Data-centre operators run each rack server from two power supplies that share the load, so one can be changed while the server works. They need a slim plug-in mains supply for this. A technician pulls the cord, takes the supply out with one hand, and pushes in another, which must lock itself. The cord must not come out by accident, and a lamp must show the supply's state. A failed unit must not pull down its partner.

The supply runs day and night. It must draw its own air in at the connector end, at up to 35 °C, and blow it out at the front panel.

The server's slot is fixed. Its connector takes a card edge 57 mm wide and 1.6 mm thick, reaching 12 mm past the body, 4 mm above its underside. A 3 mm square rail fills one top corner over the last 30 mm. The opposite wall has a latch slot 7 mm behind the panel face and 38 mm up. The cord's plug body is up to 22 mm across.

The maker presses sheet metal and assembles electronics. Its largest press gives 200 t, and final assembly is by hand.

| Item | Target or limit |
|---|---|
| Output | 12 V, 1600 W; standby 20 W |
| Input | 200-240 V AC, C14 inlet, 10 A |
| Ride-through at full load | at least 10 ms |
| Heat at full load | at most 160 W |
| Air temperature rise | at most 25 K |
| Body, set by the slot | 68 wide, 40 high, 183 mm long |
| Handle and release | within 45 mm of the panel |
| Mass | at most 1.0 kg |
| Pull on the handle | 100 N |
| Release | no tool, at most 15 N |
| Insulation | IEC 62368-1; 5 mm surface path, mains to output |
| Works cost | at most 75 US dollars |
| Volume | 200,000 a year |

---

## What 1600 W asks of a 40 mm slot

The output is 1600 / 12 = 133 A. I estimate the loss at 140 W, so with 20 W of standby the input is 1760 / 200 = 8.8 A, inside the inlet's 10 A.

The heat limit settles the rectifier. Diodes dropping 0.5 V would lose 0.5 × 133 = 67 W. MOSFETs switched as rectifiers should keep the whole output stage near 20 W.

For a 20 K rise the air must be 140 / (1.2 × 1005 × 20) = 0.0058 m³/s, so I design for 6 l/s.

The mechanical case is a 100 N pull on the handle. If the technician forgets the latch, the same 100 N lands on its tooth.

## Sharing the front panel

The case is 66.5 mm wide inside. A 40 mm fan and a C14 inlet must stand side by side. The inlet's flange is 22.2 × 30.5 mm. Laid flat it needs 40 + 30.5 = 70.5 mm; on its side, 62.2 mm. It goes on its side.

The fan is as tall as the body, so base and cover are cut away around it and its frame lies flush with both outer faces. It leaves only 1 mm to the side wall, too little for a latch, so it stands on the rail's side and the latch runs over the inlet.

| Choice | Taken | Alternative | Why it loses |
|---|---|---|---|
| Fan position | at the panel | at the connector end | a 40 mm frame meets the board, which must leave 4 mm above the underside |
| Latch | one spring stamping | moulded lever, pin and coil spring | more pieces to fit by hand, against the cost limit |
| 12 V path | copper bar | board copper | six layers total 0.56 mm; the bar's 35 mm² would take the full 62 mm width |
| Heat sink | aluminium, about 49 g | copper, same shape | about 162 g, and dearer |
| Bulk capacitor | lying down | upright | it is 50 mm long in a 40 mm body |

## Ten milliseconds in a can, until it ages

A boost stage holds about 400 V on a 680 µF, 450 V capacitor. A resonant half bridge, intended to regulate down to 290 V, feeds the transformer. Stored energy is ½ × 680 µF × (400² − 290²) = 25.8 J, or 15 ms at 1690 W, which counts standby, fan and the losses after the capacitor. With the capacitor 20% low and ripple at its trough (388 V), 18.1 J remains, about 11 ms. Ageing can take another 20%: 13.9 J, or 8 ms, is too little, so the capacitor must grow to at least 820 µF.

A small separate flyback gives 12 V at 2 A for standby. MOSFETs in the output are to open on reverse current, so that a failed unit leaves the shared rail alone; like the rectifiers and other small board parts, they are not modelled.

## Carrying 133 A

The output bar is 2.5 × 14 mm copper, 35 mm², at 3.8 A/mm². Its 10.8 mm leg through the board is the tightest place: 133 / 27 = 4.9 A/mm². It is lapped on the transformer's centre tap and passes through a filter core.

Two return bars carry 67 A each through legs of 15 × 1.52 mm, at 2.9 A/mm². Their 30 mm walls and folded roofs also cool the rectifiers. This serves the cost limit, as it saves a second finned sink. A soft pad takes more heat from the lower rectifiers to the floor.

## Making the air take the fins

The bridge, three switches and boost diode lose 14 + 3 × 6 + 6 = 38 W. They sit on one extruded sink with ten fins along the airflow. The fin gaps are only 2 mm, while the way between capacitor and sink is 14 mm wide and only partly filled. Two foam baffles close the upper part of that way at the ends of the primary control card. They also hold the fan and lamp leads under the cover.

## Live metal beside earthed steel

The sink is tied to the high-voltage bus, and its fins end 1.4 mm from the stepped-in case wall. A 0.38 mm polycarbonate liner covers most of the floor and walls, and another lies under the lid. The sink stands 3 mm above the board, clear of the mains pads. Its end is 6 mm from the transformer's core, which counts as output side. The earth wire has its own M4 post.

## Letting go with one hand

The latch's upright leaf is riveted inside the wall. A flat arm carries the tooth, whose 33° ramp lets it lock itself, and runs over the inlet to a thumb cap. A flat arm is stiff sideways, so the leaf does the bending.

The thumb presses towards the handle until the arm meets the panel's notch, 4.3 mm away. The tooth stands out 2.6 mm. Under the thumb's long lever the arm turns about the middle of the free leaf, some 38.5 mm behind the panel. The inner end of the tooth's land, at 10.7 mm, then moves 4.3 × 27.8 / 38.5 = 3.1 mm and clears the slot.

Handle and cap leave 24 mm for the 22 mm plug. With the plug in, the cap moves only 1 mm, so the cord has to come out first. A hook-and-loop strap on the handle holds the cord.

## What each piece is made of

| Pieces | Material | Process | What it asks |
|---|---|---|---|
| Base, cover | galvanised steel, 0.76 | progressive die | one thickness, bend radius 1 t, drawn collars for the base's threads |
| Front panel | galvanised steel, 1.0 | progressive die | webs of 1 mm in the honeycomb |
| Latch | stainless 420, 0.91 | formed soft, hardened, tumbled | bend radius 1.5 t, rounded corners |
| Handle | PA6-GF30 V0 | moulded | 1° draft, side core for the screw holes |
| Thumb cap | PC-ABS V0 | moulded | 0.5° draft |
| Heat sink | aluminium 6063-T6 | extruded, sawn, drilled | constant section |
| Bus and output bars | copper | stamped, bent, tinned | legs for soldering |
| Boards | FR-4, 1.6 | etched, drilled, routed | heavy copper on the main board |
| Liners, spacer, label, pad, baffles | PC, PET, silicone, foam | die-cut | rounded corners |

Fan, inlet, lamp, magnetics, capacitors, semiconductors, screws and terminals are bought.

## Building it from above

1. Swage five standoffs and the earth post into the base.
2. Fit handle, spacer, fan, inlet and lamp to the panel; fix it with two of its three screws and connect earth.
3. Rivet the latch, snap on its cap, and lay in liner and pad.
4. Build and solder the converter as a unit, then fix it with five screws.
5. Push on line and neutral; plug in fan and lamp; add the panel's third screw.
6. Fit the lined and labelled cover with four screws, and wind on the strap.

## Check against the brief

| Target | Verdict |
|---|---|
| 1600 W, standby 20 W | to be tested; standby is sized for 24 W |
| Input 10 A | to be tested; 8.8 A at 200 V |
| Ride-through 10 ms | missed with age; 15 ms nominal, about 11 ms with the capacitor 20% low, 8 ms once aged |
| Heat 160 W | to be tested; estimate 140 W |
| Air rise 25 K | to be tested; 20 K at 6 l/s |
| Body 68 × 40 × 183 | met in the slot, where besides the card edge only the tooth stands out, 2.6 mm; in front, the panel's fan part is 0.65 mm proud and the thumb cap stands out 2.6 mm sideways |
| Slot's connector, rail, latch | met at nominal size: edge 57 × 1.6 mm, 12 mm out, 4 mm up; rail step 3.2 mm over 30.5 mm; tooth 7.5 mm back, 38 mm up |
| Within 45 mm of the panel | met, 37 mm at the thumb cap |
| Mass 1.0 kg | to be tested; estimate 0.8 kg |
| Pull 100 N | to be tested; the handle's bar sees about 26 MPa, but the panel's bending beside the inlet and the latch tooth have to be calculated, then need a pull test |
| Release, no tool, 15 N | to be tested; estimate 8 N |
| 5 mm surface path | to be tested; laid out for 6 mm, but what IEC 62368-1 asks at the sink's 400 V has to be worked out |
| 75 dollars | not costed, so the parts must be priced before release; the one-piece latch and the cooling bus bars serve it |
| 200,000 a year | to be tested; dies, moulds and extrusion suit it, but hand assembly is not timed |
| Press 200 t | met; under 2 m of cut: 2000 × 0.76 × 400 N/mm² = 608 kN, 62 t |
| Day and night | not shown; fan and capacitor life in air of up to 55 °C must be worked out |
| Lamp, failed unit | not shown; lamp signals and MOSFET control are still to be designed |

Weak spots still open:
- The fan's frame has no steel over it in the slot; its fire rating must be settled.
- The rolled strap leaves 13.4 of the 18 mm behind the handle's bar, which should reach 4.6 mm further.
- The handle sits 12.2 mm off the centreline, so a pull tends to cock the unit; I must ask the buyer for the slot's play.
- Cooling rests on estimates until airflow and hot spots are calculated, and an aged capacitor misses the ride-through until it is enlarged.

design.py (build123d, millimetres) builds the pieces and their assembly, and ends with product, the parts list, where each made piece names the folder of its shop programs. Its other words: bodies: what moves as one, the first standing still; joins: how the copies of a body hold; joints: a tree, each at 0 in the pose drawn; stops: copies that meet at the end of a range; cables: drawn only; order: each copy with the way it comes from, and how far; show: about six seconds of the product at work; part_of: the larger machine; in_place: wound, tied or threaded where it sits; limbs: a latch, tab or flap that bends as part of its piece; yearly: how many are made in a year; spec: the ratings, loads, sizes and flows of such a product; tools: tool points with their payload. Part 1 of 2:

FILE: design.py
import math

from build123d import *


# Case, to the maker's own hot-plug slot; x runs from the front panel to the card edge
LENGTH, WIDTH = 183, 68
HEIGHT = 40
T = 0.76  # sheet of base and cover
HALF = WIDTH / 2
INSIDE = HALF - T
JOG_Z, JOG_ANGLE, FIT = 29.8, 30, 0.1  # the walls step in under the cover's skirts, with this play a side
WALL_TOP, LOW_WALL, SKIRT_Z, SILL_Z = 38.4, 28.7, 31.5, 2.8
COVER_X = 1
FAN_BAY_X, FAN_BAY_Y = 31.4, -8.2  # corner cut-out for the fan
TOOTH_BAY_X = 16.5
LATCH_BAY_X = 73.5
KEY_X, KEY = 152.5, 3.2  # keying step
LIP_X, LIP_RUN, LIP_ANGLE = 34, 1.1, 15  # stepped lip behind the fan
TAB_SLOTS = [(36, 47.5), (142, 147.5)]  # the far wall's tabs stand in these
RECESS_X, RECESS, RECESS_DEPTH = 116.6, (122, 51.4), 0.3
LABEL_X, LABEL, LABEL_T = 115.7, (119.5, 50), 0.1
PAD_AT, PAD = (3.3, -30), (2.6, 3.4)  # pad pressed down over the latch; set in from the edge
LANCE_AT, LANCE, LANCE_RISE = (93.8, 29.3), (5.2, 2.4), 20
VENT, VENT_PITCH, VENTS, VENT_Z, GRILLE_Z = 4.6, 5.4, (11, 5), 22.5, 7.4  # rear grille

# Fasteners
SCREW_D, SCREW_HEAD, SCREW_HOLE, COLLAR_H = 2.5, 4, 2.9, 0.8  # countersunk M2.5 in drawn collars
RIVET_D, RIVET_HEAD, RIVET_HOLE = 2, 3.2, 2.1
STANDOFF, BOARD_Z = (3, 4.2, 5.2, 5.5), 4  # swaged into a countersink: thread, hole, head and barrel
EARTH_POST, EARTH_Z = (4, 5.2, 6.2, 8), 5
SPRING_WASHER_T, LOCK_WASHER_T = 0.4, 0.5
RING_Z, RING_T, BARREL, RING_L = EARTH_Z + LOCK_WASHER_T, 0.8, 3.9, 12  # the earth wire's crimped terminal

# Front panel
PANEL_T, PANEL_R, PANEL_TOP = 1, 0.8, 39.2
PANEL_JOG, PANEL_JOG_ANGLE = 0.65, 25  # the fan's part stands proud
PANEL_JOG_Y = -7.5  # clear of the screw holes
NOTCH_Y, NOTCH_Z = -19.7, 37.4  # guides and stops the latch
CELL, CELL_PITCH, GRILLE_R = 4.9, 5.9, 18.2  # honeycomb over the fan
INLET_Y, INLET_Z, INLET_CUT = -20.3, 18.5, (20, 27.5)  # IEC 60320 C14 on its side
INLET_DEPTH, INLET_TAB = 16, 6
INLET_PINS = [(2, 0, 15), (-2, -7, 12), (-2, 7, 12)]  # y, z and length of earth, line and neutral
LED_Y, LED_Z, LED_HOLE = -14.4, 36.2, 3.2

# Fan: standard 40 mm frame, holes on a 32 mm square
FAN, FAN_DEPTH, FAN_PITCH, FAN_FLANGE, FAN_BARREL = 40, 28, 32, 4, 43.6
FAN_BORE, FAN_HUB, FAN_BLADES = 38, 20, 5
SPACER_T = 1  # clamped between panel and fan, whose frame backs the handle
FAN_X, FAN_Y, FAN_Z = PANEL_T - PANEL_JOG + SPACER_T, 12.2, HEIGHT / 2
FAN_SCREW_D, FAN_SCREW_HOLE = 4.2, 4.4

# Handle and strap
HANDLE_Z, HANDLE_H, HANDLE_W, ARM, RIM, REACH = 28.5, 5, 41, 5.2, 1.2, 18
BAR, WEB = 7, 2
FOOT_L, FOOT_PROUD, FOOT_H = 8, 0.6, 7.6
FOOT_PITCH, NUT_X, NUT_AF, NUT_H = 32.6, 2.4, 5, 2  # trapped M2.5 nuts
STRAP = [(17, 2), (11.5, 4.6)]  # width and build of its head and of its rolled tail

# Latch and thumb cap
LATCH_T, LATCH_R = 0.91, 1.5  # formed soft, to a radius in thicknesses, then hardened to a spring
ARM_Z, ARM_Y = 37.7, -24  # underside and inner edge of the flat arm
TOOTH_X, TOOTH_OUT, TOOTH_LAND, TOOTH_RAMP = 7.5, 2.6, 3.2, 33
RISER_X, LEAF_Z, LEAF_H, LEAF_ROOT = (17.5, 26), 20.7, 8.5, 51
LEAF_GAP, LEAF_STEP, LEAF_PRESET, PIP_D = 0.4, 8, 3, 3  # the leaf steps off the wall, and is overbent until its pip presses on it
LEVER_JOG_X, LEVER_JOG_ANGLE, LEVER_Y = -3.8, 38, (-18.3, -31)
CHEEK_X, CHEEK_ANGLE = (-7.5, -12), 50  # the lever's edge slopes down and out, round the mains plug
LEVER_END = -36.5
THUMB_X, THUMB_Y, THUMB_W, THUMB_Z, SHOULDER_Z = -30, -34.6, 11, 21, 34
BARB_Z, BARB_W, BARB_H, BARB, CAP_W, CAP_H, CAP_LIP = 25, 4, 3, 0.6, 14, 13, 1.1
LATCH_ANGLE = math.degrees(math.atan((NOTCH_Y - ARM_Y) / LEAF_ROOT))

# Boards, liners, heat sink and bus bars
BOARD_T, BOARD_X, BOARD_W = 1.6, (31.5, 182), 62
EDGE_X, EDGE_W, EDGE_KEY_Y = 195, 57, 12.6
BOARD_TOP = BOARD_Z + BOARD_T
BOARD_HOLES = [(36, 27.3), (36, -27.3), (177.8, 27.3), (159.2, -27.3), (116.3, 2.3)]  # the last is amid the heavy parts
EARTH_AT = (26.8, -14.3)
CARD_H, HEADER_PITCH, HEADER_ROWS = 27, 2, [(3, 4.6), (5, 6.6)]  # a row's height on the card, and its reach from the card's back
CARDS = {"primary": (94.5, 3.8, 31, 9), "secondary": (160, 30.4, 28, 7)}  # middle, back face, length, headers from the middle
LINER_T, LINER_HALF, LINER_END = 0.38, 32.3, 180.5
CEILING = HEIGHT - T - RECESS_DEPTH - LINER_T
SINK_X, SINK_Y, SINK_H, SINK_BASE = (56.5, 128), (13, 31), 27.4, 5
SINK_LIFT = 3  # it stands on two studs, clear of the board's mains pads
FINS, FIN_T = 10, 0.9
FIN_PITCH = (SINK_H - FIN_T) / (FINS - 1)
MOUNT_Z = SINK_LIFT + SINK_H / 2 + FIN_PITCH  # the semiconductors' screws end between two fins
TAB_T, BRIDGE_T = 2.7, 3.5
BAFFLE_T, BAFFLE_Y, BAFFLE_Z, LEAD_WAY, LEAD_WAY_Y = 3, (-11, 7), (9, 23.7), (5.2, 3), 5
GAP_PAD_AT, GAP_PAD, GAP_PAD_T = (160, 5.5), (8.6, 34), 3  # from the lower rectifiers to the floor
BUS_BAR_X, BUS_BAR_H, BUS_BAR_T, BUS_ROOF, BUS_LEG = (-14.8, 8.2), 30, 1.52, 13, 15
OUTPUT_BAR_X, OUTPUT_BAR_Y, OUTPUT_BAR_H, OUTPUT_BAR_T, OUTPUT_LEG = -16.7, 8.85, 14, 2.5, 10.8  # its lap on the centre tap, from its leg
BAR_LIFT = 3  # where the bars pass over small parts
CORE_X, CORE = 155.3, (6, 6.5, 20)
LEAD_L, BED_T = 2.8, 0.6
BULK_D, BULK_L = 30, 50
TRANSFORMER, TRANSFORMER_BASE = (23, 35, 26), 2  # its core belongs to the 12 V side: 4.5 of air and 6 of surface from all on the mains side
PUSH_ON_Z, BLADE, BLADE_HOLE_Z = (2, 18), (0.8, 4.8, 9), 5.5

# Leads of the large parts: x, y, and the lead's sizes along x and y
LEADS = {
    "mains tab": [(0, 0, BLADE[0], 2.4)],
    "fuse": [(x, 0, 0.8, 0.8) for x in (-5, 0)],
    "filter choke": [(x, y, 1, 1) for x in (6.5, -6.5) for y in (-3.5, 3.5)],
    "relay": [(7.62, -2.54, 1, 1), (7.62, 2.54, 1, 1), (-5.08, -2.54, 1, 1), (-7.62, 2.54, 1, 1)],
    "bridge": [(5.08 * (k - 1.5), -2.7, 1.1, 1.1) for k in range(4)],
    "boost choke": [(x, 6, 1.2, 1.2) for x in (-5, 5)],
    "switch": [(-2.54, -2.7, 0.8, 0.8), (0, -6.5, 0.8, 0.8), (2.54, -2.7, 0.8, 0.8)],
    "diode": [(x, -2.7, 0.8, 0.8) for x in (-2.54, 2.54)],  # TO-220F-2: cathode, anode
    "sink stud": [(0, 0, 1.6, 1.6)],
    "bulk capacitor": [(27.5, y, 1.4, 1.4) for y in (5, -5)],
    "transformer": [(-17, y, 1.4, 1.4) for y in (1, -5)] + [(7.8, y, 2, 13) for y in (8.5, -8.5)] + [(5.75, -18.5, 7.5, 2)],
    "standby transformer": [(-6.5, y, 0.6, 0.6) for y in (5.2, 0.9, -3.4, -5.8)] + [(6.5, y, 0.6, 0.6) for y in (-5.5, 5.5)],
    "bus bar": [(0, 0, BUS_LEG, BUS_BAR_T)],
    "output bar": [(0, 0, OUTPUT_BAR_T, OUTPUT_LEG)],
    "header": [(HEADER_PITCH * k, -reach, 0.5, 0.5) for k in range(-2, 3) for _, reach in HEADER_ROWS],
}
SEATS = {
    "mains tab": [(35, -19), (35, -11.5)],
    "fuse": [(47.5, -25)],
    "filter choke": [(44.5, -3), (44.5, 17)],
    "relay": [(65, 3.4)],
    "bridge": [(67.5, SINK_Y[0])],
    "boost choke": [(65, -15.5)],
    "switch": [(x, SINK_Y[0]) for x in (85, 110, 122.5)],
    "diode": [(97.5, SINK_Y[0])],
    "sink stud": [(x, SINK_Y[0] + SINK_BASE / 2) for x in (79, 116.3)],
    "bulk capacitor": [(101, -16)],  # its vent has 3 of room before the boost choke
    "transformer": [(145.5, 5.5)],
    "standby transformer": [(139.7, -23.3)],
    "bus bar": [(173.3, k * VENT_PITCH / 2) for k in (-1, 5)],  # one behind each rectifier bank, in line with the rear grille's webs
    "output bar": [(164.7, -24.1)],
    "header": [(x + side * apart, y) for x, y, _, apart in CARDS.values() for side in (-1, 1)],
}
DEVICES = [(x, t) for kind, t in (("bridge", BRIDGE_T), ("switch", TAB_T), ("diode", TAB_T)) for x, _ in SEATS[kind]]
BAFFLE_X = [CARDS["primary"][0] + side * (CARDS["primary"][2] + BAFFLE_T) / 2 for side in (-1, 1)]  # at the card's two ends
FAN_PLUG, LED_PLUG = (7, 21.8), (-3.3, 23.3)  # on the secondary card, mouths up

# Where screws and rivets enter: the outer face, with z pointing away from the work
FAR, NEAR, DOWN, BACK, FRONT = (0, 1, 0), (0, -1, 0), (0, 0, -1), (1, 0, 0), (-1, 0, 0)
COVER_SCREWS = [Plane((x, HALF * way[1], 35), z_dir=way) for x, way in ((51, FAR), (136, FAR), (83, NEAR), (176, NEAR))]
PANEL_SCREWS = [Plane((34.5, HALF, 22), z_dir=FAR), Plane((20, -HALF, 14), z_dir=NEAR), Plane((7, INLET_Y, 0), z_dir=DOWN)]
HANDLE_SCREWS = [Plane((PANEL_T - PANEL_JOG, FAN_Y + side * FOOT_PITCH / 2, HANDLE_Z), z_dir=BACK) for side in (1, -1)]
RIVETS = [Plane((x, -HALF, LEAF_Z + 2 * RIVET_D), z_dir=NEAR) for x in (LEAF_ROOT + 3, LATCH_BAY_X - 5)]
PIP = Plane((sum(RISER_X) / 2, LEAF_GAP - INSIDE, RIVETS[0].origin.Z), z_dir=NEAR)
POSTS = [(Plane((*at, 0), z_dir=DOWN), STANDOFF if at in BOARD_HOLES else EARTH_POST) for at in BOARD_HOLES + [EARTH_AT]]
WASHER_SEATS = [Plane((*at, BOARD_TOP)) for at in BOARD_HOLES] + [Plane((x, SINK_Y[0] - t, BOARD_TOP + MOUNT_Z), z_dir=NEAR) for x, t in DEVICES]
FAN_HOLES = [(FAN_Y + a * FAN_PITCH / 2, FAN_Z + b * FAN_PITCH / 2) for a in (1, -1) for b in (1, -1)]

UP = (Align.CENTER, Align.CENTER, Align.MIN)
UNDER = (Align.CENTER, Align.CENTER, Align.MAX)


def tan(degrees):
    return math.tan(math.radians(degrees))


def folded(middle_line, t=T, r=1):
    """The section of a sheet that is bent along its middle line, to an inner radius of r thicknesses."""
    with BuildSketch() as section:
        with BuildLine():
            FilletPolyline(middle_line, radius=(r + 0.5) * t)
        trace(line_width=t)
    return section.sketch


def block(x, y, z, mode=Mode.ADD):
    """A box between two values on each axis."""
    with Locations((min(x), min(y), min(z))):
        Box(*(abs(b - a) for a, b in (x, y, z)), align=Align.MIN, mode=mode)


def countersinks(planes, head=SCREW_HEAD, hole=SCREW_HOLE):
    with Locations(*planes):
        CounterSinkHole(hole / 2, head / 2, depth=1, counter_sink_angle=90)


def collars(planes, t):
    """Drawn and tapped collars in the sheet that lies behind the outer one."""
    with Locations(*[plane.offset(-T) for plane in planes]):
        Cylinder((SCREW_D + t) / 2, t + COLLAR_H, align=UNDER)
        Cylinder(SCREW_D / 2, t + COLLAR_H, align=UNDER, mode=Mode.SUBTRACT)


def leads(kind, top):
    """Round leads and flat legs, down through the main board."""
    for x, y, a, b in LEADS[kind]:
        with Locations((x, y, -LEAD_L)):
            if a == b:
                Cylinder(a / 2, top + LEAD_L, align=UP)
            else:
                Box(a, b, top + LEAD_L, align=UP)


def lead_hole(a, b):
    """The hole for a lead, or the slot for a flat leg, whose round ends clear its corners."""
    return a + 0.3 + 0.5 * b * (a > b), b + 0.3 + 0.5 * a * (b > a)


def make_base():
    wall, step, sill = HALF - T / 2, T + FIT, INSIDE - 2 * T
    side = [(wall, T / 2), (wall, JOG_Z), (wall - step, JOG_Z + step / tan(JOG_ANGLE)), (wall - step, WALL_TOP)]
    with BuildPart() as base:
        with BuildSketch(Plane.YZ):
            add(folded([(-y, z) for y, z in reversed(side)] + side))
        extrude(amount=LENGTH)
        for start, end in TAB_SLOTS:
            block((start + 1, end - 1), (INSIDE - step, INSIDE - FIT), (WALL_TOP, HEIGHT - 0.1))
        block((KEY_X - 1, LENGTH), (0, HALF), (WALL_TOP - KEY, HEIGHT), Mode.SUBTRACT)
        block((0, TAB_SLOTS[0][0] + 1), (0, HALF), (LOW_WALL, HEIGHT), Mode.SUBTRACT)
        block((0, LATCH_BAY_X), (0, -HALF), (LOW_WALL, HEIGHT), Mode.SUBTRACT)
        block((0, TOOTH_BAY_X - 0.3), (-INSIDE, -HALF), (LOW_WALL, NOTCH_Z))
        block((0, FAN_BAY_X - 1), (FAN_BAY_Y, HALF), (0, 2 * T), Mode.SUBTRACT)
        # sill under the card edge
        block((LENGTH - 3 * T, LENGTH), (-sill, sill), (0, T), Mode.SUBTRACT)
        with BuildSketch(Plane.XZ):
            add(folded([(LENGTH - 3 * T, T / 2), (LENGTH - T / 2, T / 2), (LENGTH - T / 2, SILL_Z)]))
        extrude(amount=sill - 1, both=True)
        collars([plane.offset(-FIT) for plane in COVER_SCREWS], T)
        countersinks(PANEL_SCREWS)
        countersinks(RIVETS, RIVET_HEAD, RIVET_HOLE)
        for seat, (_, hole, head, _) in POSTS:
            countersinks([seat], head, hole)
    return base.part


def make_cover():
    top, skirt, key = HEIGHT - T / 2, HALF - T / 2, HALF - KEY - T / 2
    flat, rear, lip_root = HALF - 2 * T, LENGTH - 3 * T, LIP_X + 0.6
    with BuildPart() as cover:
        with BuildSketch(Plane.YZ.offset(COVER_X)):
            add(folded([(-skirt, LOW_WALL + 0.2), (-skirt, top), (skirt, top), (skirt, LOW_WALL + 0.2)]))
        extrude(amount=KEY_X - COVER_X)
        with BuildSketch(Plane.YZ.offset(KEY_X)):
            add(folded([(-skirt, SKIRT_Z), (-skirt, top), (key, top), (key, top - KEY), (skirt, top - KEY), (skirt, SKIRT_Z)]))
        extrude(amount=rear - KEY_X)
        block((KEY_X, KEY_X + 1), (key - 2 * T, HALF), (0, HEIGHT), Mode.SUBTRACT)
        block((TAB_SLOTS[0][0] + 0.8, LENGTH), (0, HALF), (0, SKIRT_Z), Mode.SUBTRACT)
        block((LATCH_BAY_X - 0.2, LENGTH), (0, -HALF), (0, SKIRT_Z), Mode.SUBTRACT)
        block((0, TOOTH_BAY_X), (-flat, -HALF), (0, HEIGHT), Mode.SUBTRACT)
        block((COVER_X, TOOTH_BAY_X - 1), (-flat, -INSIDE), (HEIGHT - T, HEIGHT))
        block((TOOTH_BAY_X - 1, TOOTH_BAY_X), (-flat + 0.4, -HALF), (0, HEIGHT), Mode.SUBTRACT)
        for slot in TAB_SLOTS:
            block(slot, (flat - 0.4, HALF), (HEIGHT - 2 * T, HEIGHT), Mode.SUBTRACT)
        # rear grille; its legs stand behind the main board's shoulders
        with BuildSketch(Plane.XZ.offset(flat - 0.4)):
            add(folded([(rear, top), (LENGTH - T / 2, top), (LENGTH - T / 2, BOARD_Z - 0.4)]))
        extrude(amount=-(flat - 0.4 + key - 2 * T))
        block((LENGTH - T, LENGTH), (0, flat - 0.4), (BOARD_Z - 0.4, WALL_TOP - 2))
        block((LENGTH - T, LENGTH), (-EDGE_W / 2 - 0.8, EDGE_W / 2 + 0.8), (0, GRILLE_Z), Mode.SUBTRACT)
        with BuildSketch(Plane.YZ.offset(LENGTH)):
            with Locations((0, VENT_Z)), GridLocations(VENT_PITCH, VENT_PITCH, *VENTS):
                RectangleRounded(VENT, VENT, 0.5)
        extrude(amount=-T, mode=Mode.SUBTRACT)
        # fan cut-out and its lip
        block((0, lip_root), (FAN_BAY_Y, HALF), (HEIGHT - 2 * T, HEIGHT), Mode.SUBTRACT)
        lip = top - LIP_RUN * tan(LIP_ANGLE)
        with BuildSketch(Plane.XZ.offset(-FAN_BAY_Y - 1.6)):
            add(folded([(lip_root, top), (LIP_X, top), (LIP_X - LIP_RUN, lip), (FAN_BAY_X, lip)]))
        extrude(amount=-(flat - 0.6 - FAN_BAY_Y - 1.6))
        # label recess, latch pad and lance
        for face, mode in ((HEIGHT - T, Mode.ADD), (HEIGHT, Mode.SUBTRACT)):
            with BuildSketch(Plane.XY.offset(face - RECESS_DEPTH)):
                with Locations((RECESS_X, 0)):
                    RectangleRounded(*RECESS, 2.5)
                with Locations(PAD_AT):
                    RectangleRounded(*PAD, 0.4)
            extrude(amount=RECESS_DEPTH, taper=-45, mode=mode)
        with Locations((*LANCE_AT, HEIGHT)):
            Box(*LANCE, T, align=UNDER, mode=Mode.SUBTRACT)
        with Locations(Location((LANCE_AT[0], LANCE_AT[1] - LANCE[1] / 2, top), (-LANCE_RISE, 0, 0))):
            Box(*LANCE, T, align=(Align.CENTER, Align.MIN, Align.CENTER))
        countersinks(COVER_SCREWS)
    return cover.part


def grille_openings():
    cells = [(i * CELL_PITCH * math.sqrt(3) / 2, (j + i / 2) * CELL_PITCH) for i in range(-3, 4) for j in range(-3, 4)]
    with BuildSketch() as grille:
        with Locations(*[cell for cell in cells if math.hypot(*cell) < GRILLE_R - CELL / 2]):
            RegularPolygon(CELL / 2, 6, major_radius=False)
        fillet(grille.vertices(), 0.5)
    return grille.sketch


def make_front_panel():
    t, tab, foot = PANEL_T, INSIDE - PANEL_T / 2, T + 2.5 * PANEL_T
    jog_end = PANEL_JOG_Y - PANEL_JOG / tan(PANEL_JOG_ANGLE)
    far_x, near_x = (screw.origin.X + 4 for screw in PANEL_SCREWS[:2])
    with BuildPart() as panel:
        with BuildSketch(Plane.XY.offset(0.4)):
            add(folded([(far_x, tab), (t / 2 - PANEL_JOG, tab), (t / 2 - PANEL_JOG, PANEL_JOG_Y), (t / 2, jog_end), (t / 2, -tab), (near_x, -tab)], t, PANEL_R))
        extrude(amount=PANEL_TOP - 0.4)
        block((-1, near_x), (NOTCH_Y, -HALF), (NOTCH_Z, HEIGHT), Mode.SUBTRACT)
        # side tabs and floor flange
        for side, below in ((-HALF, LEAF_Z - 1), (HALF, LOW_WALL - 0.7)):
            block((8.5, far_x), (0, side), (below, HEIGHT), Mode.SUBTRACT)
        block((8.5, far_x), (0, HALF), (0, 14), Mode.SUBTRACT)
        block((-1, near_x), (PANEL_JOG_Y + 0.6, -HALF), (0, foot), Mode.SUBTRACT)
        with BuildSketch(Plane.XZ.offset(0.4 - jog_end)):
            add(folded([(t / 2, foot), (t / 2, T + t / 2), (PANEL_SCREWS[2].origin.X + 4, T + t / 2)], t))
        extrude(amount=INLET_CUT[0] + 1)
        with BuildSketch(Plane.YZ):
            with Locations((FAN_Y, FAN_Z)):
                add(grille_openings())
            with Locations(*FAN_HOLES):
                Circle(FAN_SCREW_HOLE / 2)
            with Locations((INLET_Y, INLET_Z)):
                RectangleRounded(*INLET_CUT, 2)
            with Locations((LED_Y, LED_Z)):
                Circle(LED_HOLE / 2)
        extrude(amount=1, both=True, mode=Mode.SUBTRACT)
        collars(PANEL_SCREWS, t)
        countersinks(HANDLE_SCREWS)
    return panel.part

def make_latch():
    t, wing = LATCH_T, LEVER_JOG_X + 0.7
    arm, top, leaf, thumb = ARM_Z + t / 2, HEIGHT - t / 2, LEAF_GAP - INSIDE + t / 2, THUMB_Y + t / 2
    tip, root, edge, relief = -HALF - TOOTH_OUT, leaf + 2.5 * t, LEVER_Y[1] + 1.5 * t, CHEEK_X[0] + 1.2
    jog_end = LEVER_JOG_X - (top - arm) / tan(LEVER_JOG_ANGLE)
    ramp_end = TOOTH_X + TOOTH_LAND + (-INSIDE - tip) / tan(TOOTH_RAMP)
    cheek = (LEVER_Y[1] - thumb) * tan(CHEEK_ANGLE)
    with BuildPart() as latch:
        with BuildSketch(Plane.XZ):
            add(folded([(RISER_X[1], arm), (LEVER_JOG_X, arm), (jog_end, top), (LEVER_END, top)], t, LATCH_R))
        extrude(amount=-tip)
        with BuildSketch() as plan:
            Polygon((RISER_X[1], root), (RISER_X[1], root + 3), (RISER_X[0], ARM_Y), (wing, ARM_Y), (wing, LEVER_Y[0]),
                    (LEVER_END, LEVER_Y[0]), (LEVER_END, edge), (relief, edge), (relief, -INSIDE),
                    (TOOTH_X, -INSIDE), (TOOTH_X, tip), (TOOTH_X + TOOTH_LAND, tip), (ramp_end, -INSIDE), (ramp_end, root), align=None)
            fillet(plan.vertices().group_by(Axis.Y)[0], 0.5)
            fillet(plan.vertices().sort_by_distance((wing, ARM_Y))[0], 1.2)
            fillet(plan.vertices().sort_by_distance((LEVER_END, LEVER_Y[0]))[0], 2)
        extrude(amount=HEIGHT, mode=Mode.INTERSECT)
        # spring leaf
        with BuildSketch(Plane.YZ.offset(RISER_X[0])):
            add(folded([(root, arm), (leaf, arm), (leaf, LEAF_Z)], t, LATCH_R))
        extrude(amount=RISER_X[1] - RISER_X[0])
        with BuildSketch(Plane.XY.offset(LEAF_Z)):
            add(folded([(RISER_X[1], leaf), (LEAF_ROOT - LEAF_GAP / tan(LEAF_STEP), leaf), (LEAF_ROOT, leaf - LEAF_GAP), (LATCH_BAY_X - 1, leaf - LEAF_GAP)], t, LATCH_R))
        extrude(amount=LEAF_H)
        for face, mode in ((PIP, Mode.ADD), (PIP.offset(-t), Mode.SUBTRACT)):
            with Locations(face):
                Cylinder(PIP_D / 2, LEAF_GAP, align=UP, mode=mode)
        with Locations(*RIVETS):
            Hole(RIVET_HOLE / 2, T + t)
        # cheek, with a slanted end
        with BuildSketch(Plane.YZ.offset(CHEEK_X[0])):
            add(folded([(edge, top), (LEVER_Y[1], top), (thumb, top - cheek), (thumb, SHOULDER_Z)], t, LATCH_R))
        extrude(amount=LEVER_END - CHEEK_X[0])
        with BuildSketch(Plane((0, LEVER_Y[1], top), BACK, (0, -tan(CHEEK_ANGLE), 1))):
            slope = math.hypot(cheek, LEVER_Y[1] - thumb)
            Polygon((CHEEK_X[0], -0.9), (CHEEK_X[1], 0.8 - slope), (CHEEK_X[1], -2 * slope), (CHEEK_X[0], -2 * slope), align=None)
        extrude(amount=2 * t, both=True, mode=Mode.SUBTRACT)
        # the cap's tongue
        with BuildSketch(Plane.XZ.offset(-THUMB_Y)):
            with Locations((THUMB_X, (THUMB_Z + SHOULDER_Z) / 2)):
                Rectangle(THUMB_W, SHOULDER_Z - THUMB_Z)
            with Locations((THUMB_X, BARB_Z + BARB_H / 2)):
                RectangleRounded(BARB_W, BARB_H, 0.5, mode=Mode.SUBTRACT)
        extrude(amount=-t)
    return latch.part


def cap_slits():
    """They free the springy finger that carries the cap's barb."""
    with BuildPart() as slits:
        with BuildSketch(Plane.XY.offset(SHOULDER_Z - BARB_Z - 2)):
            with Locations((0, -0.8)), GridLocations(BARB_W + 0.2, 0, 2, 1):
                Rectangle(1.1, 2)
        extrude(amount=-CAP_H, taper=-0.5)
    return slits.part


def make_thumb_cap():
    """A ribbed pad that slides up the thumb tab; origin on the tab's outer face, at the barb's catch."""
    slot = LATCH_T + 0.24
    with BuildPart() as cap:
        with BuildSketch():
            with Locations((0, slot + CAP_LIP)):
                RectangleRounded(CAP_W, slot + CAP_LIP + 1.5, 0.5, align=(Align.CENTER, Align.MAX))
            with Locations((-4.7, -1.5), (4.7, -1.5)), GridLocations(2, 0, 2, 1):  # grip ribs
                Rectangle(1, 1)
            with Locations((0, -0.05)):
                Rectangle(THUMB_W + 0.15, slot, align=(Align.CENTER, Align.MIN), mode=Mode.SUBTRACT)
                Rectangle(THUMB_W - 3, 4, align=(Align.CENTER, Align.MIN), mode=Mode.SUBTRACT)
                Rectangle(BARB_W + 0.2, 0.5, mode=Mode.SUBTRACT)  # thins the finger
        extrude(amount=SHOULDER_Z - BARB_Z - 0.05, taper=0.5)
        mirror(about=Plane.XY)
        split(bisect_by=Plane.XY.offset(SHOULDER_Z - BARB_Z - CAP_H))
        add(cap_slits(), mode=Mode.SUBTRACT)
        with BuildSketch(Plane.YZ):  # barb
            Polygon((-0.5, 0), (BARB, 0), (BARB, 0.4), (-0.5, BARB_H), align=None)
        extrude(amount=BARB_W / 2 - 0.6, both=True)
    return cap.part


def make_handle():
    """Origin: between the feet, on the panel."""
    out, inner, nut = HANDLE_W / 2, HANDLE_W / 2 - ARM, FOOT_PITCH / 2
    with BuildPart() as handle:
        with BuildSketch() as loop:
            Rectangle(REACH + BAR, HANDLE_W, align=(Align.MAX, Align.CENTER))
            fillet(loop.vertices().group_by(Axis.X)[0], 4)
            Rectangle(REACH, 2 * inner, align=(Align.MAX, Align.CENTER), mode=Mode.SUBTRACT)
            chamfer(loop.vertices().filter_by_position(Axis.X, -REACH - 0.1, -REACH + 0.1), 2)
        extrude(amount=HANDLE_H / 2, both=True, taper=1)
        with BuildSketch(Plane.XY.offset(WEB / 2), Plane.XY.offset(-HANDLE_H / 2)):  # channels between the rims
            add(loop.sketch)
            offset(amount=-RIM)
            with Locations((-REACH - 1.5, inner + 0.8)):
                brace = Rectangle(8, RIM, rotation=-45, mode=Mode.SUBTRACT)
            mirror(brace, Plane.XZ, mode=Mode.SUBTRACT)
        extrude(amount=(HANDLE_H - WEB) / 2, mode=Mode.SUBTRACT)
        with BuildSketch():
            root = nut - NUT_AF / 2 - RIM
            Polygon((0, root), (0, out + FOOT_PROUD), (-FOOT_L, out + FOOT_PROUD), (-FOOT_L, inner), (-NUT_X - NUT_H - 0.8, root), align=None)
            mirror(about=Plane.XZ)
            split(bisect_by=Plane.XZ.offset(out), keep=Keep.BOTTOM)  # flush beside the mains plug
        extrude(amount=FOOT_H / 2, both=True, taper=1)
        with BuildSketch(Plane.XY.offset(-NUT_AF / 2 / math.cos(math.pi / 6))):  # pockets for nut and screw tip
            with Locations((-NUT_X, nut), (-NUT_X, -nut)):
                Rectangle(NUT_H + 0.1, NUT_AF + 0.1, align=(Align.MAX, Align.CENTER))
                Rectangle(FOOT_L - NUT_X - RIM, SCREW_HOLE, align=(Align.MAX, Align.CENTER))
        extrude(amount=FOOT_H, taper=-0.5, mode=Mode.SUBTRACT)
        with Locations(Plane.YZ), GridLocations(FOOT_PITCH, 0, 2, 1):
            Hole(SCREW_HOLE / 2, NUT_X + 0.1)
    return handle.part


def make_strap():
    """Rolled round the handle's bar, which lies along z."""
    with BuildPart() as strap:
        for width, build in STRAP:
            with BuildSketch():
                RectangleRounded(BAR + 2 * build, HANDLE_H + 2 * build, build + 1)
                Rectangle(BAR, HANDLE_H, mode=Mode.SUBTRACT)
            extrude(amount=width / 2, both=True)
    return strap.part


def make_label():
    with BuildPart() as label:
        with BuildSketch():
            RectangleRounded(*LABEL, 2.5)
        extrude(amount=LABEL_T)
    return label.part


def make_fan_spacer():
    with BuildPart() as spacer:
        with BuildSketch():
            RectangleRounded(FAN - 1.4, FAN - 0.6, 3)
            Circle(GRILLE_R, mode=Mode.SUBTRACT)
            with GridLocations(FAN_PITCH, FAN_PITCH, 2, 2):
                Circle(FAN_SCREW_HOLE / 2, mode=Mode.SUBTRACT)
        extrude(amount=SPACER_T)
    return spacer.part


def make_liner():
    side, floor = LINER_HALF - LINER_T / 2, LINER_T / 2
    with BuildPart() as liner:
        with BuildSketch(Plane.YZ.offset(BOARD_X[0])):
            add(folded([(-side, WALL_TOP - 1.2), (-side, floor), (side, floor), (side, WALL_TOP - 1.2)], LINER_T))
        extrude(amount=LINER_END - BOARD_X[0])
        block((BOARD_HOLES[2][0] - 3.3, LENGTH), (BOARD_HOLES[2][1] - 3.3, HALF), (0, HEIGHT), Mode.SUBTRACT)
        block((0, LATCH_BAY_X), (0, -HALF), (LEAF_Z - 1.5, HEIGHT), Mode.SUBTRACT)
        block((0, COVER_SCREWS[2].origin.X + 4), (0, -HALF), (SKIRT_Z, HEIGHT), Mode.SUBTRACT)
        block((0, PANEL_SCREWS[0].origin.X + 5), (0, HALF), (7, HEIGHT), Mode.SUBTRACT)
        block((0, COVER_SCREWS[0].origin.X + 3.5), (0, HALF), (SKIRT_Z, HEIGHT), Mode.SUBTRACT)
        block((COVER_SCREWS[1].origin.X - 4, LENGTH), (0, HALF), (SKIRT_Z, HEIGHT), Mode.SUBTRACT)
        block((KEY_X, LENGTH), (0, -HALF), (SKIRT_Z, HEIGHT), Mode.SUBTRACT)
        with Locations(*BOARD_HOLES):
            Hole(STANDOFF[-1] / 2 + 0.2, 1)
        with BuildSketch(), Locations(GAP_PAD_AT):
            RectangleRounded(GAP_PAD[0] + 0.6, GAP_PAD[1] + 0.6, 1.3)
        extrude(amount=LINER_T, mode=Mode.SUBTRACT)
    return liner.part


def make_cover_liner():
    with BuildPart() as liner:
        with BuildSketch():
            RectangleRounded(*RECESS, 2.5)
        extrude(amount=LINER_T)
    return liner.part


def make_main_board():
    with BuildPart() as board:
        with BuildSketch() as outline:
            with Locations((BOARD_X[0], 0)):
                Rectangle(BOARD_X[1] - BOARD_X[0], BOARD_W, align=(Align.MIN, Align.CENTER))
                Rectangle(EDGE_X - BOARD_X[0], EDGE_W, align=(Align.MIN, Align.CENTER))
            fillet(outline.vertices(), 1)
            with Locations((EDGE_X, EDGE_KEY_Y)):
                SlotOverall(18, 1.6, mode=Mode.SUBTRACT)
            with Locations(*BOARD_HOLES):
                Circle(1.6, mode=Mode.SUBTRACT)
            for kind, seats in SEATS.items():
                for x, y, a, b in LEADS[kind]:
                    w, h = lead_hole(a, b)
                    with Locations(*[(sx + x, sy + y) for sx, sy in seats]):
                        if w == h:
                            Circle(w / 2, mode=Mode.SUBTRACT)
                        else:
                            SlotOverall(max(w, h), min(w, h), 90 * (h > w), mode=Mode.SUBTRACT)
        extrude(amount=BOARD_T)
    return board.part


def control_card(length, apart):
    """Origin: the middle of the edge that stands on the main board."""
    with BuildPart() as card:
        with BuildSketch():
            RectangleRounded(length, CARD_H, 1, align=(Align.CENTER, Align.MIN))
            with Locations(*[(side * apart, height) for side in (-1, 1) for height, _ in HEADER_ROWS]), GridLocations(HEADER_PITCH, 0, 5, 1):
                Circle(0.4, mode=Mode.SUBTRACT)
        extrude(amount=BOARD_T)
    return card.part


def make_primary_card():
    return control_card(*CARDS["primary"][2:])


def make_secondary_card():
    return control_card(*CARDS["secondary"][2:])


def sink_section():
    with BuildSketch() as section:
        Rectangle(SINK_BASE, SINK_H, align=Align.MIN)
        with Locations(*[(0, k * FIN_PITCH) for k in range(FINS)]):
            Rectangle(SINK_Y[1] - SINK_Y[0], FIN_T, align=Align.MIN)
        fillet(section.vertices().group_by(Axis.X)[1], 0.8)
        fillet(section.vertices().group_by(Axis.X)[-1] + section.vertices().group_by(Axis.X)[0], 0.4)
    return section.sketch


def make_heat_sink():
    """Origin: the lower front corner of the mounting face. The insulated packs lie straight on it, in thermal grease."""
    with BuildPart() as sink:
        with BuildSketch(Plane.YZ):
            add(sink_section())
        extrude(amount=SINK_X[1] - SINK_X[0])
        with Locations(*[Plane((x - SINK_X[0], 0, MOUNT_Z - SINK_LIFT), z_dir=NEAR) for x, _ in DEVICES]):
            Hole(1.5, SINK_BASE + 1)
        with Locations(*[Plane((x - SINK_X[0], y - SINK_Y[0], 0), z_dir=DOWN) for x, y in SEATS["sink stud"]]):
            Hole(SCREW_D / 2, 6)
    return sink.part


def make_air_baffle():
    """Shuts the way between bulk capacitor and heat sink, so that the air takes the fins, and holds the 12 V leads under the cover."""
    (near, far), (low, over), top, can_y = BAFFLE_Y, BAFFLE_Z, CEILING - BOARD_TOP, SEATS["bulk capacitor"][0][1]
    side, corner = can_y + BULK_D / 2, BED_T + BULK_D / 2 * (1 + tan(30))
    with BuildPart() as baffle:
        with BuildSketch(Plane.YZ) as outline:
            Polygon((near, top), (near, corner + (side - near) * tan(30)), (side, corner), (side, low), (far, low), (far, over), (SINK_Y[0], over), (SINK_Y[0], top), align=None)
            with Locations((LEAD_WAY_Y, top)):
                Rectangle(LEAD_WAY[0], 2 * LEAD_WAY[1], mode=Mode.SUBTRACT)
            can, *corners = outline.vertices().sort_by_distance((side, corner))
            fillet(corners, 1)
            fillet(outline.vertices().sort_by_distance(can)[0], BULK_D / 2)
        extrude(amount=BAFFLE_T / 2, both=True)
    return baffle.part


def make_thermal_pad():
    with BuildPart() as pad:
        with BuildSketch():
            RectangleRounded(*GAP_PAD, 1)
        extrude(amount=GAP_PAD_T)
    return pad.part


def make_bus_bar():
    """The return, soldered in one slot from the rectifiers' sources to the card edge; wall and roof are their heat sink."""
    roof = BUS_BAR_H - BUS_BAR_T / 2
    with BuildPart() as bar:
        with BuildSketch(Plane.YZ.offset(BUS_BAR_X[0])):
            add(folded([(0, 0), (0, roof), (-BUS_ROOF, roof)], BUS_BAR_T))
        extrude(amount=BUS_BAR_X[1] - BUS_BAR_X[0])
        block((BUS_BAR_X[0], -BUS_LEG / 2), (-BUS_BAR_T, BUS_BAR_T), (0, BAR_LIFT), Mode.SUBTRACT)
        leads("bus bar", 0)
    return bar.part


def make_output_bar():
    """The only way from the transformer's centre tap to the shunts; it runs through the filter core."""
    t, half = OUTPUT_BAR_T, OUTPUT_LEG / 2
    with BuildPart() as bar:
        with BuildSketch(Plane.XY.offset(BAR_LIFT)):
            add(folded([(OUTPUT_BAR_X, OUTPUT_BAR_Y), (0, OUTPUT_BAR_Y), (0, -half - 1.2)], t, 0.8))
        extrude(amount=OUTPUT_BAR_H)
        block((-t / 2, t / 2), (-half - 1.2, half), (0, BAR_LIFT))
        leads("output bar", 0)
        across = bar.edges().filter_by(Axis.X).filter_by(lambda edge: abs(edge.length - t) < 0.01).group_by(Axis.Z)
        fillet(across[0] + across[-1] + bar.edges().filter_by(Axis.Y).group_by(Axis.X)[0], 1.2)
    return bar.part


# Bought parts


def make_fan_frame():
    """Origin: the middle of the outlet face; z points into the case."""
    with BuildPart() as frame:
        with BuildSketch():
            RectangleRounded(FAN, FAN, 3)
        extrude(amount=FAN_DEPTH)
        with BuildSketch(Plane.XY.offset(FAN_FLANGE)):
            Rectangle(FAN - 6, FAN)
            Circle(FAN_BARREL / 2, mode=Mode.SUBTRACT)
        extrude(amount=FAN_DEPTH - 2 * FAN_FLANGE, mode=Mode.SUBTRACT)
        Hole(FAN_BORE / 2)
        with BuildSketch():  # motor seat on four vanes
            Circle(FAN_HUB / 2)
            with PolarLocations((FAN_BORE + FAN_HUB) / 4, 4, 45):
                Rectangle(10, 1.2)
        extrude(amount=FAN_FLANGE)
        with GridLocations(FAN_PITCH, FAN_PITCH, 2, 2):
            Hole(1.7, FAN_FLANGE + 0.6)
    return frame.part


def make_fan_rotor():
    low, high = FAN_FLANGE + 0.4, FAN_DEPTH - 1
    with BuildPart() as blade:
        for radius, lean in ((FAN_HUB / 2 - 2, 62), (FAN_BORE / 2 + 1, 42)):
            with BuildSketch(Plane((radius, 0, (low + high) / 2), (0, 1, tan(lean)), (1, 0, 0))):
                Rectangle(13 / math.sin(math.radians(lean)), 0.9)
        loft()
        Cylinder(FAN_BORE / 2 - 0.5, high, align=UP, mode=Mode.INTERSECT)
    with BuildPart() as rotor:
        with Locations((0, 0, low)):
            Cylinder(FAN_HUB / 2, high - low, align=UP)
        fillet(rotor.edges().sort_by(Axis.Z)[-1], 2)
        with PolarLocations(0, FAN_BLADES):
            add(blade.part)
    return rotor.part


def make_inlet():
    """IEC 60320 C14; origin on the panel's outer face, z into the case."""
    w, h = INLET_CUT
    with BuildPart() as inlet:
        with BuildSketch():
            RectangleRounded(w + 2.2, h + 3, 2)
        extrude(amount=-2)
        with BuildSketch():
            RectangleRounded(w - 0.2, h - 0.2, 2)
        extrude(amount=INLET_DEPTH)
        with BuildSketch(Plane.XY.offset(-2)) as recess:
            Rectangle(16.4, 24.4)
            chamfer(recess.vertices().group_by(Axis.X)[-1], 4.6)
        extrude(amount=INLET_DEPTH + 0.5, mode=Mode.SUBTRACT)
        for x, y, length in INLET_PINS:
            with Locations((x, y, INLET_DEPTH - 1.5)):
                Box(4, 2, length, align=UNDER)
                Box(4.8, 0.8, INLET_TAB + 1.5, align=UP)
        with BuildSketch(Plane.YZ):  # snaps behind the panel
            Polygon((h / 2 - 0.5, PANEL_T + 0.05), (h / 2 + 0.6, PANEL_T + 0.05), (h / 2 - 0.5, 6), align=None)
            mirror(about=Plane.YZ)
        extrude(amount=4, both=True)
    return inlet.part


def make_led():
    """Origin on the panel's outer face, z into the case."""
    with BuildPart() as led:
        with BuildSketch(Plane.XZ):
            with BuildLine():
                Polyline((1.5, -0.9), (1.5, -0.6), (2.2, -0.6), (2.2, 0), (1.55, 0), (1.55, PANEL_T + 0.05), (1.95, PANEL_T + 0.05), (1.4, 3), (1.4, 8), (0, 8), (0, -2.4))
                RadiusArc((0, -2.4), (1.5, -0.9), -1.5)
            make_face()
        revolve(axis=Axis.Z)
    return led.part


def toroid(outer, width, turns, wire):
    """A wound ring core about z."""
    build = outer * 0.29
    with BuildPart() as turn:
        with BuildSketch(Plane.XZ):
            with Locations(((outer - build) / 2, 0)):
                RectangleRounded(build, width, 2)
        extrude(amount=wire / 2, both=True)
    with BuildPart() as ring:
        with BuildSketch(Plane.XZ):
            with Locations(((outer - build) / 2, 0)):
                Rectangle(build - 2 * wire, width - 3 * wire)
        revolve(axis=Axis.Z)
        with PolarLocations(0, turns):
            add(turn.part)
    return ring.part


def make_filter_choke():
    with BuildPart() as choke:
        Box(17, 10, 2, align=UP)
        with Locations(Plane.XZ.shift_origin((0, 0, 11))):
            add(toroid(19, 10, 20, 1))
        leads("filter choke", 1)
    return choke.part


def make_boost_choke():
    with BuildPart() as choke:
        Box(15.6, 17, 2, align=UP)
        with Locations(Plane.YZ.shift_origin((0, 0, 15))):
            add(toroid(27, 15, 28, 1.1))
        leads("boost choke", 1)
    return choke.part


def make_fuse():
    """A cartridge on end, its upper lead bent back down beside it."""
    back, height = LEADS["fuse"][0][0], 23.5
    with BuildPart() as fuse:
        with Locations((0, 0, 1)):
            Cylinder(2.9, height - 1, align=UP)
        block((back - 0.6, 0.6), (-0.6, 0.6), (height, height + 1.2))
        leads("fuse", height)
    return fuse.part


def make_relay():
    with BuildPart() as relay:
        Box(18.4, 10.2, 15.3, align=UP)
        leads("relay", 1)
    return relay.part


def make_bridge():
    """Origin: on the board, under the face that lies on the heat sink; so too for switch and diode."""
    with BuildPart() as bridge:
        block((-11, 11), (-BRIDGE_T, 0), (MOUNT_Z - 15, MOUNT_Z + 3.6))
        with Locations(Plane.XZ.shift_origin((0, 0, MOUNT_Z))):
            Hole(1.7)
        leads("bridge", MOUNT_Z - 14)
    return bridge.part


def full_pack(kind):
    """An insulated TO-220, its middle lead kinked forward."""
    low = MOUNT_Z - 12.5
    with BuildPart() as pack:
        block((-5, 5), (-TAB_T, 0), (low, MOUNT_Z + 3.3))
        block((-5, 5), (-4.6, 0), (low, MOUNT_Z - 3.4))
        with Locations(Plane.XZ.shift_origin((0, 0, MOUNT_Z))):
            Hole(1.6)
        for x, y, a, _ in LEADS[kind]:
            block((x - a / 2 - 0.2, x + a / 2 + 0.2), (y - a / 2 - 0.1, -TAB_T + 0.6), (0, 0.8))
            block((x - a / 2 - 0.2, x + a / 2 + 0.2), (-TAB_T, -TAB_T + 0.6), (0, low))
        leads(kind, 0.4)
    return pack.part


def make_switch():
    return full_pack("switch")


def make_diode():
    return full_pack("diode")


def make_bulk_capacitor():
    radius, half, axis = BULK_D / 2, BULK_L / 2, BULK_D / 2 + BED_T
    with BuildPart() as can:
        with Locations(Plane.YZ.shift_origin((0, 0, axis))):
            Cylinder(radius, 2 * half)
            fillet(can.edges().filter_by(GeomType.CIRCLE), 1)
            with Locations((0, 0, half - 4)):
                Torus(radius + 0.6, 1.4, mode=Mode.SUBTRACT)
        for x, y, a, _ in LEADS["bulk capacitor"]:
            block((half, x + a / 2 + 0.1), (y - a / 2 - 0.1, y + a / 2 + 0.1), (axis - 0.5, axis + 0.5))
        leads("bulk capacitor", axis)
    return can.part


def make_capacitor_bed():
    with BuildPart() as bed:
        Box(BULK_L - 14, 14, 3, align=UP)
        with Locations(Plane.YZ.shift_origin((0, 0, BULK_D / 2 + BED_T))):
            Cylinder(BULK_D / 2, BULK_L, mode=Mode.SUBTRACT)
    return bed.part

def make_transformer():
    """On an insulating base. The primary leaves by sleeved flying leads; the centre tap's strip stands at the side."""
    length, width, height, yoke, base = *TRANSFORMER, 4, TRANSFORMER_BASE
    *flying, _, _, (tap_x, tap_y, *tap) = LEADS["transformer"]
    with BuildPart() as transformer:
        with BuildSketch(Plane.XY.offset(base)):
            Rectangle(length, width)
            with PolarLocations(length / 2 + 5, 2):
                Circle(9.5, mode=Mode.SUBTRACT)
        extrude(amount=height)
        with Locations((0, 0, base + yoke)):
            Cylinder(15.5, height - 2 * yoke, align=UP, mode=Mode.SUBTRACT)
            Cylinder(7, height - 2 * yoke, align=UP)
        with Locations(*[(0, 0, base + yoke + 0.6 + 3 * k) for k in range(6)]):
            Cylinder(length / 2, 1.8, align=UP)
        block((-length / 2 - 2, length / 2), (-width / 2, width / 2), (0, base))
        for x, y, *_ in flying:
            block((x - 1.2, x + 1.2), (y - 1.2, y + 1.2), (1, 14.7))
            block((x, -9), (y - 1.2, y + 1.2), (12.3, 14.7))
        with Locations((tap_x, tap_y)):
            Box(*tap, BAR_LIFT + OUTPUT_BAR_H, align=UP)
        leads("transformer", 1)
    return transformer.part


def make_standby_transformer():
    with BuildPart() as transformer:
        Box(16, 15, 3, align=UP)
        with Locations((0, 0, 3)):
            Box(5, 16, 15, align=UP)
        with Locations((0, 0, 5.5)):
            Box(13, 11.5, 10, align=UP)
        leads("standby transformer", 1)
    return transformer.part


def make_filter_core():
    with BuildPart() as core:
        with BuildSketch(Plane.YZ), Locations((0, CORE[2] / 2)):
            RectangleRounded(*CORE[1:], 1.5)
            Rectangle(OUTPUT_BAR_T + 0.4, OUTPUT_BAR_H + 0.8, mode=Mode.SUBTRACT)
        extrude(amount=CORE[0])
    return core.part


def make_mains_tab():
    with BuildPart() as tab:
        Box(*BLADE, align=UP)
        with Locations(Plane.YZ.shift_origin((0, 0, BLADE_HOLE_Z))):
            Hole(0.8)
        leads("mains tab", 0)
    return tab.part


def make_push_on():
    with BuildPart() as push_on:
        block((-1.7, 1.7), (-3.2, 3.2), PUSH_ON_Z)
        Box(*BLADE, align=UP, mode=Mode.SUBTRACT)
        with Locations(Plane((-BLADE[0] / 2, 0, BLADE_HOLE_Z), z_dir=BACK)):  # the lock, which drops into the tab's hole
            Cone(0.75, 0.6, 0.4, align=UP)
    return push_on.part


def make_header():
    """Origin: on the main board, under the card's back."""
    with BuildPart() as header:
        block((-2.5 * HEADER_PITCH, 2.5 * HEADER_PITCH), (-BOARD_T, -BOARD_T - 1.5), (2, 6))
        for height, reach in HEADER_ROWS:
            with Locations((0, -reach, height)), GridLocations(HEADER_PITCH, 0, 5, 1):
                Box(0.5, reach + 0.9, 0.5, align=(Align.CENTER, Align.MIN, Align.CENTER))
                with Locations((0, 0, 0.25)):
                    Box(0.5, 0.5, height + LEAD_L, align=UNDER)
    return header.part


def turned(*profile):
    with BuildPart() as part:
        with BuildSketch(Plane.XZ):
            Polygon(*profile, align=None)
        revolve(axis=Axis.Z)
    return part.part


def screw(d, length, head_d, head_h):
    """A cross-recessed pan head screw; countersunk if its head has no height."""
    if head_h:
        head = [(d / 2, 0), (head_d / 2, 0), (head_d / 2, head_h * 0.45), (head_d * 0.42, head_h * 0.8), (head_d * 0.28, head_h)]
    else:
        head = [(d / 2, (d - head_d) / 2), (head_d / 2, 0)]
    with BuildPart() as part:
        add(turned((0, -length), (d / 2 - 0.3, -length), (d / 2, 0.3 - length), *head, (0, head_h)))
        with Locations((0, 0, head_h)), PolarLocations(0, 2, angular_range=180):
            Box(d * 0.85, d * 0.2, d * 0.3, align=UNDER, mode=Mode.SUBTRACT)
    return part.part


def make_case_screw():
    return screw(SCREW_D, 3, SCREW_HEAD, 0)


def make_handle_screw():
    return screw(SCREW_D, 6, SCREW_HEAD, 0)


def make_fan_screw():
    return screw(FAN_SCREW_D, 6, 6.4, 1.8)


def make_board_screw():
    return screw(3, 5, 5.6, 2.4)


def make_earth_screw():
    return screw(4, 6, 8, 3.1)


def make_device_screw():
    return screw(3, 8, 5.6, 2.4)


def make_sink_stud():
    pin, r, top = LEADS["sink stud"][0][2] / 2, SCREW_D / 2, SINK_LIFT + 5
    return turned((0, -LEAD_L), (pin, -LEAD_L), (pin, 0), (2.2, 0), (2.2, SINK_LIFT), (r, SINK_LIFT), (r, top), (0, top))


def make_handle_nut():
    with BuildPart() as nut:
        with BuildSketch():
            RegularPolygon(NUT_AF / 2, 6, major_radius=False, rotation=30)
            Circle(SCREW_D / 2, mode=Mode.SUBTRACT)
        extrude(amount=NUT_H)
    return nut.part


def make_rivet():
    r, grip = RIVET_D / 2, T + LATCH_T
    return turned((0, 0), (RIVET_HEAD / 2, 0), (r, r - RIVET_HEAD / 2), (r, -grip), (1.5 * r, -grip), (1.3 * r, -grip - 0.7), (0, -grip - 0.7))


def post(thread_d, hole, head, barrel, height):
    bore, shank = thread_d / 2, hole / 2
    return turned((bore, 0), (head / 2, 0), (shank, (head - hole) / 2), (shank, T), (barrel / 2, T), (barrel / 2, height), (bore, height))


def make_standoff():
    return post(*STANDOFF, BOARD_Z)


def make_earth_post():
    return post(*EARTH_POST, EARTH_Z)


def washer(bore, outside, t):
    """Drawn as pressed flat."""
    return turned((bore / 2, 0), (outside / 2, 0), (outside / 2, t), (bore / 2, t))


def make_spring_washer():
    return washer(3.2, 6, SPRING_WASHER_T)


def make_lock_washer():
    return washer(4.3, 8, LOCK_WASHER_T)


def make_earth_ring():
    with BuildPart() as ring:
        with BuildSketch():
            Circle(4)
            Rectangle(3, RING_L - 4, align=(Align.CENTER, Align.MAX))
            Circle(2.15, mode=Mode.SUBTRACT)
        extrude(amount=RING_T)
        with BuildSketch(Plane.XZ.offset(RING_L)), Locations((0, BARREL / 2)):
            Circle(BARREL / 2)
            Circle(BARREL / 2 - RING_T, mode=Mode.SUBTRACT)
        extrude(amount=-5)
    return ring.part


def on_board(kind):
    return [Location((x, y, BOARD_TOP)) for x, y in SEATS[kind]]


def facing_in(x, y, z):
    return Location(Plane((x, y, z), x_dir=FAR, z_dir=BACK))


def card_place(name):
    return Location((*CARDS[name][:2], BOARD_TOP), (90, 0, 0))


def copies(name, count):
    return [f"{name}-{k}" for k in range(1, count + 1)]


def put(names, way, travel):
    return {"put": names, "from": list(way), "travel": travel}


def made(folder, material, finish, **more):
    return {"folder": folder, "material": material, "finish": finish, **more}


def bought(name, material, finish, grams, **more):
    return {"bought": name, "material": material, "finish": finish, "grams": grams, **more}


def thread(d, pitch, start, end, male=True):
    return [{"male": male, "d": d, "pitch": pitch, "from": [0, 0, start], "to": [0, 0, end]}]


def wire(d, finish, *points):
    return {"d": d, "finish": finish, "through": [["case", list(at), list(way)] for at, way in points]}


def plug_at(at):
    x, y, *_ = CARDS["secondary"]
    return (x + at[0], y - BOARD_T - 2, BOARD_TOP + CARD_H - 1), DOWN


def in_baffles(side):
    return [((x, LEAD_WAY_Y + side * LEAD_WAY[0] / 4, CEILING - LEAD_WAY[1] / 2), BACK) for x in BAFFLE_X]


def on_push_on(copy):
    return (*SEATS["mains tab"][copy], BOARD_TOP + PUSH_ON_Z[1]), DOWN


ABOVE = (0, 0, 1)
STEEL = "galvanised steel DX51D"
FAN_NAME = "axial fan 40 x 40 x 28, 12 V 18 W, 25000 rpm, 31 CFM 1000 Pa"
TAB_ENDS = [(INLET_DEPTH + INLET_TAB - 0.5, INLET_Y + y, INLET_Z + z) for y, z, _ in INLET_PINS]
ON_SINK = ["Bridge rectifier-1", *copies("Power switch", 3), "Boost diode-1"]
SOLDERED = [*copies("Mains tab", 2), "Fuse-1", *copies("Filter choke", 2), "Inrush relay-1", "Boost choke-1", "Bulk capacitor-1", "Transformer-1", "Standby transformer-1"]
BUS_BARS, STUDS, BAFFLES, PUSH_ONS = (copies(name, 2) for name in ("Bus bar", "Sink stud", "Air baffle", "Push-on terminal"))
STANDOFFS, SPRING_WASHERS = copies("Standoff", len(BOARD_HOLES)), copies("Spring washer", len(WASHER_SEATS))
HEADERS = copies("Card header", 4)

product = {
    "name": "1600 W hot-plug server power supply",
    "yearly": 200000,
    "part_of": "rack server",
    "pieces": {
        "Base": made("base", STEEL, "zinc steel"),
        "Cover": made("cover", STEEL, "zinc steel"),
        "Front panel": made("front_panel", STEEL, "zinc steel"),
        "Latch": made("latch", "stainless steel 420", "stainless steel"),
        "Thumb cap": made("thumb_cap", "PC-ABS V0", "#6e1f33 plastic"),
        "Handle": made("handle", "PA6-GF30 V0", "black plastic"),
        "Label": made("label", "PET", "white plastic"),
        "Fan spacer": made("fan_spacer", "PC V0", "black plastic"),
        "Liner": made("liner", "PC V0", "black plastic", flexible=True),
        "Cover liner": made("cover_liner", "PC V0", "black plastic"),
        "Main board": made("main_board", "FR4", "green plastic"),
        "Primary card": made("primary_card", "FR4", "green plastic"),
        "Secondary card": made("secondary_card", "FR4", "green plastic"),
        "Heat sink": made("heat_sink", "aluminium 6063-T6", "aluminium"),
        "Air baffle": made("air_baffle", "foam", "black foam"),  # closed-cell and V0, for 150 C
        "Thermal pad": made("thermal_pad", "silicone", "grey rubber"),  # a soft ceramic-filled gap pad of 3 W/mK
        "Bus bar": made("bus_bar", "copper", "tin"),
        "Output bar": made("output_bar", "copper", "tin"),
        "Cord strap": bought("hook-and-loop cord strap 12 x 200", "fabric", "black fabric", 2),
        "Fan frame": bought(FAN_NAME, "pbt, glass-filled", "black plastic", 30),
        "Fan rotor": bought(FAN_NAME, "pbt, glass-filled", "black plastic", 23),
        "Mains inlet": bought("appliance inlet IEC 60320 C14 with a narrow flange, 10 A 250 V, snap-in", "pa6 V0", "black plastic", 11),
        "Status LED": bought("green LED 3 mm 2 V 10 mA in a snap-in holder", "pa6", "#1f5a30 plastic", 0.4),
        "Fuse": bought("ceramic fuse 5 x 20, T 12.5 A 250 V, breaks 1500 A, with leads, sleeved", "ceramic", "black plastic", 1.5),
        "Filter choke": bought("common-mode choke 2 x 4.5 mH 10 A, loss 2 W", "copper on ferrite", "copper", 16),
        "Inrush relay": bought("relay 16 A 250 V, coil 12 V", "pbt", "black plastic", 6),
        "Bridge rectifier": bought("bridge rectifier GBU 25 A 600 V, loss 14 W", "epoxy", "black plastic", 4),
        "Boost choke": bought("PFC toroid choke 480 uH 10 A, loss 7 W", "copper on powder core", "copper", 55),
        "Power switch": bought("MOSFET TO-220 full pack 600 V 60 mOhm, loss 6 W", "epoxy", "black plastic", 2),
        "Boost diode": bought("silicon carbide diode TO-220 full pack 650 V 16 A, loss 6 W", "epoxy", "black plastic", 2),
        "Bulk capacitor": bought("electrolytic capacitor 680 uF 450 V, 30 x 50", "aluminium", "#3a2620 plastic", 55),
        "Capacitor bed": bought("neutral-cure adhesive, V0", "silicone", "white rubber", 0.8),
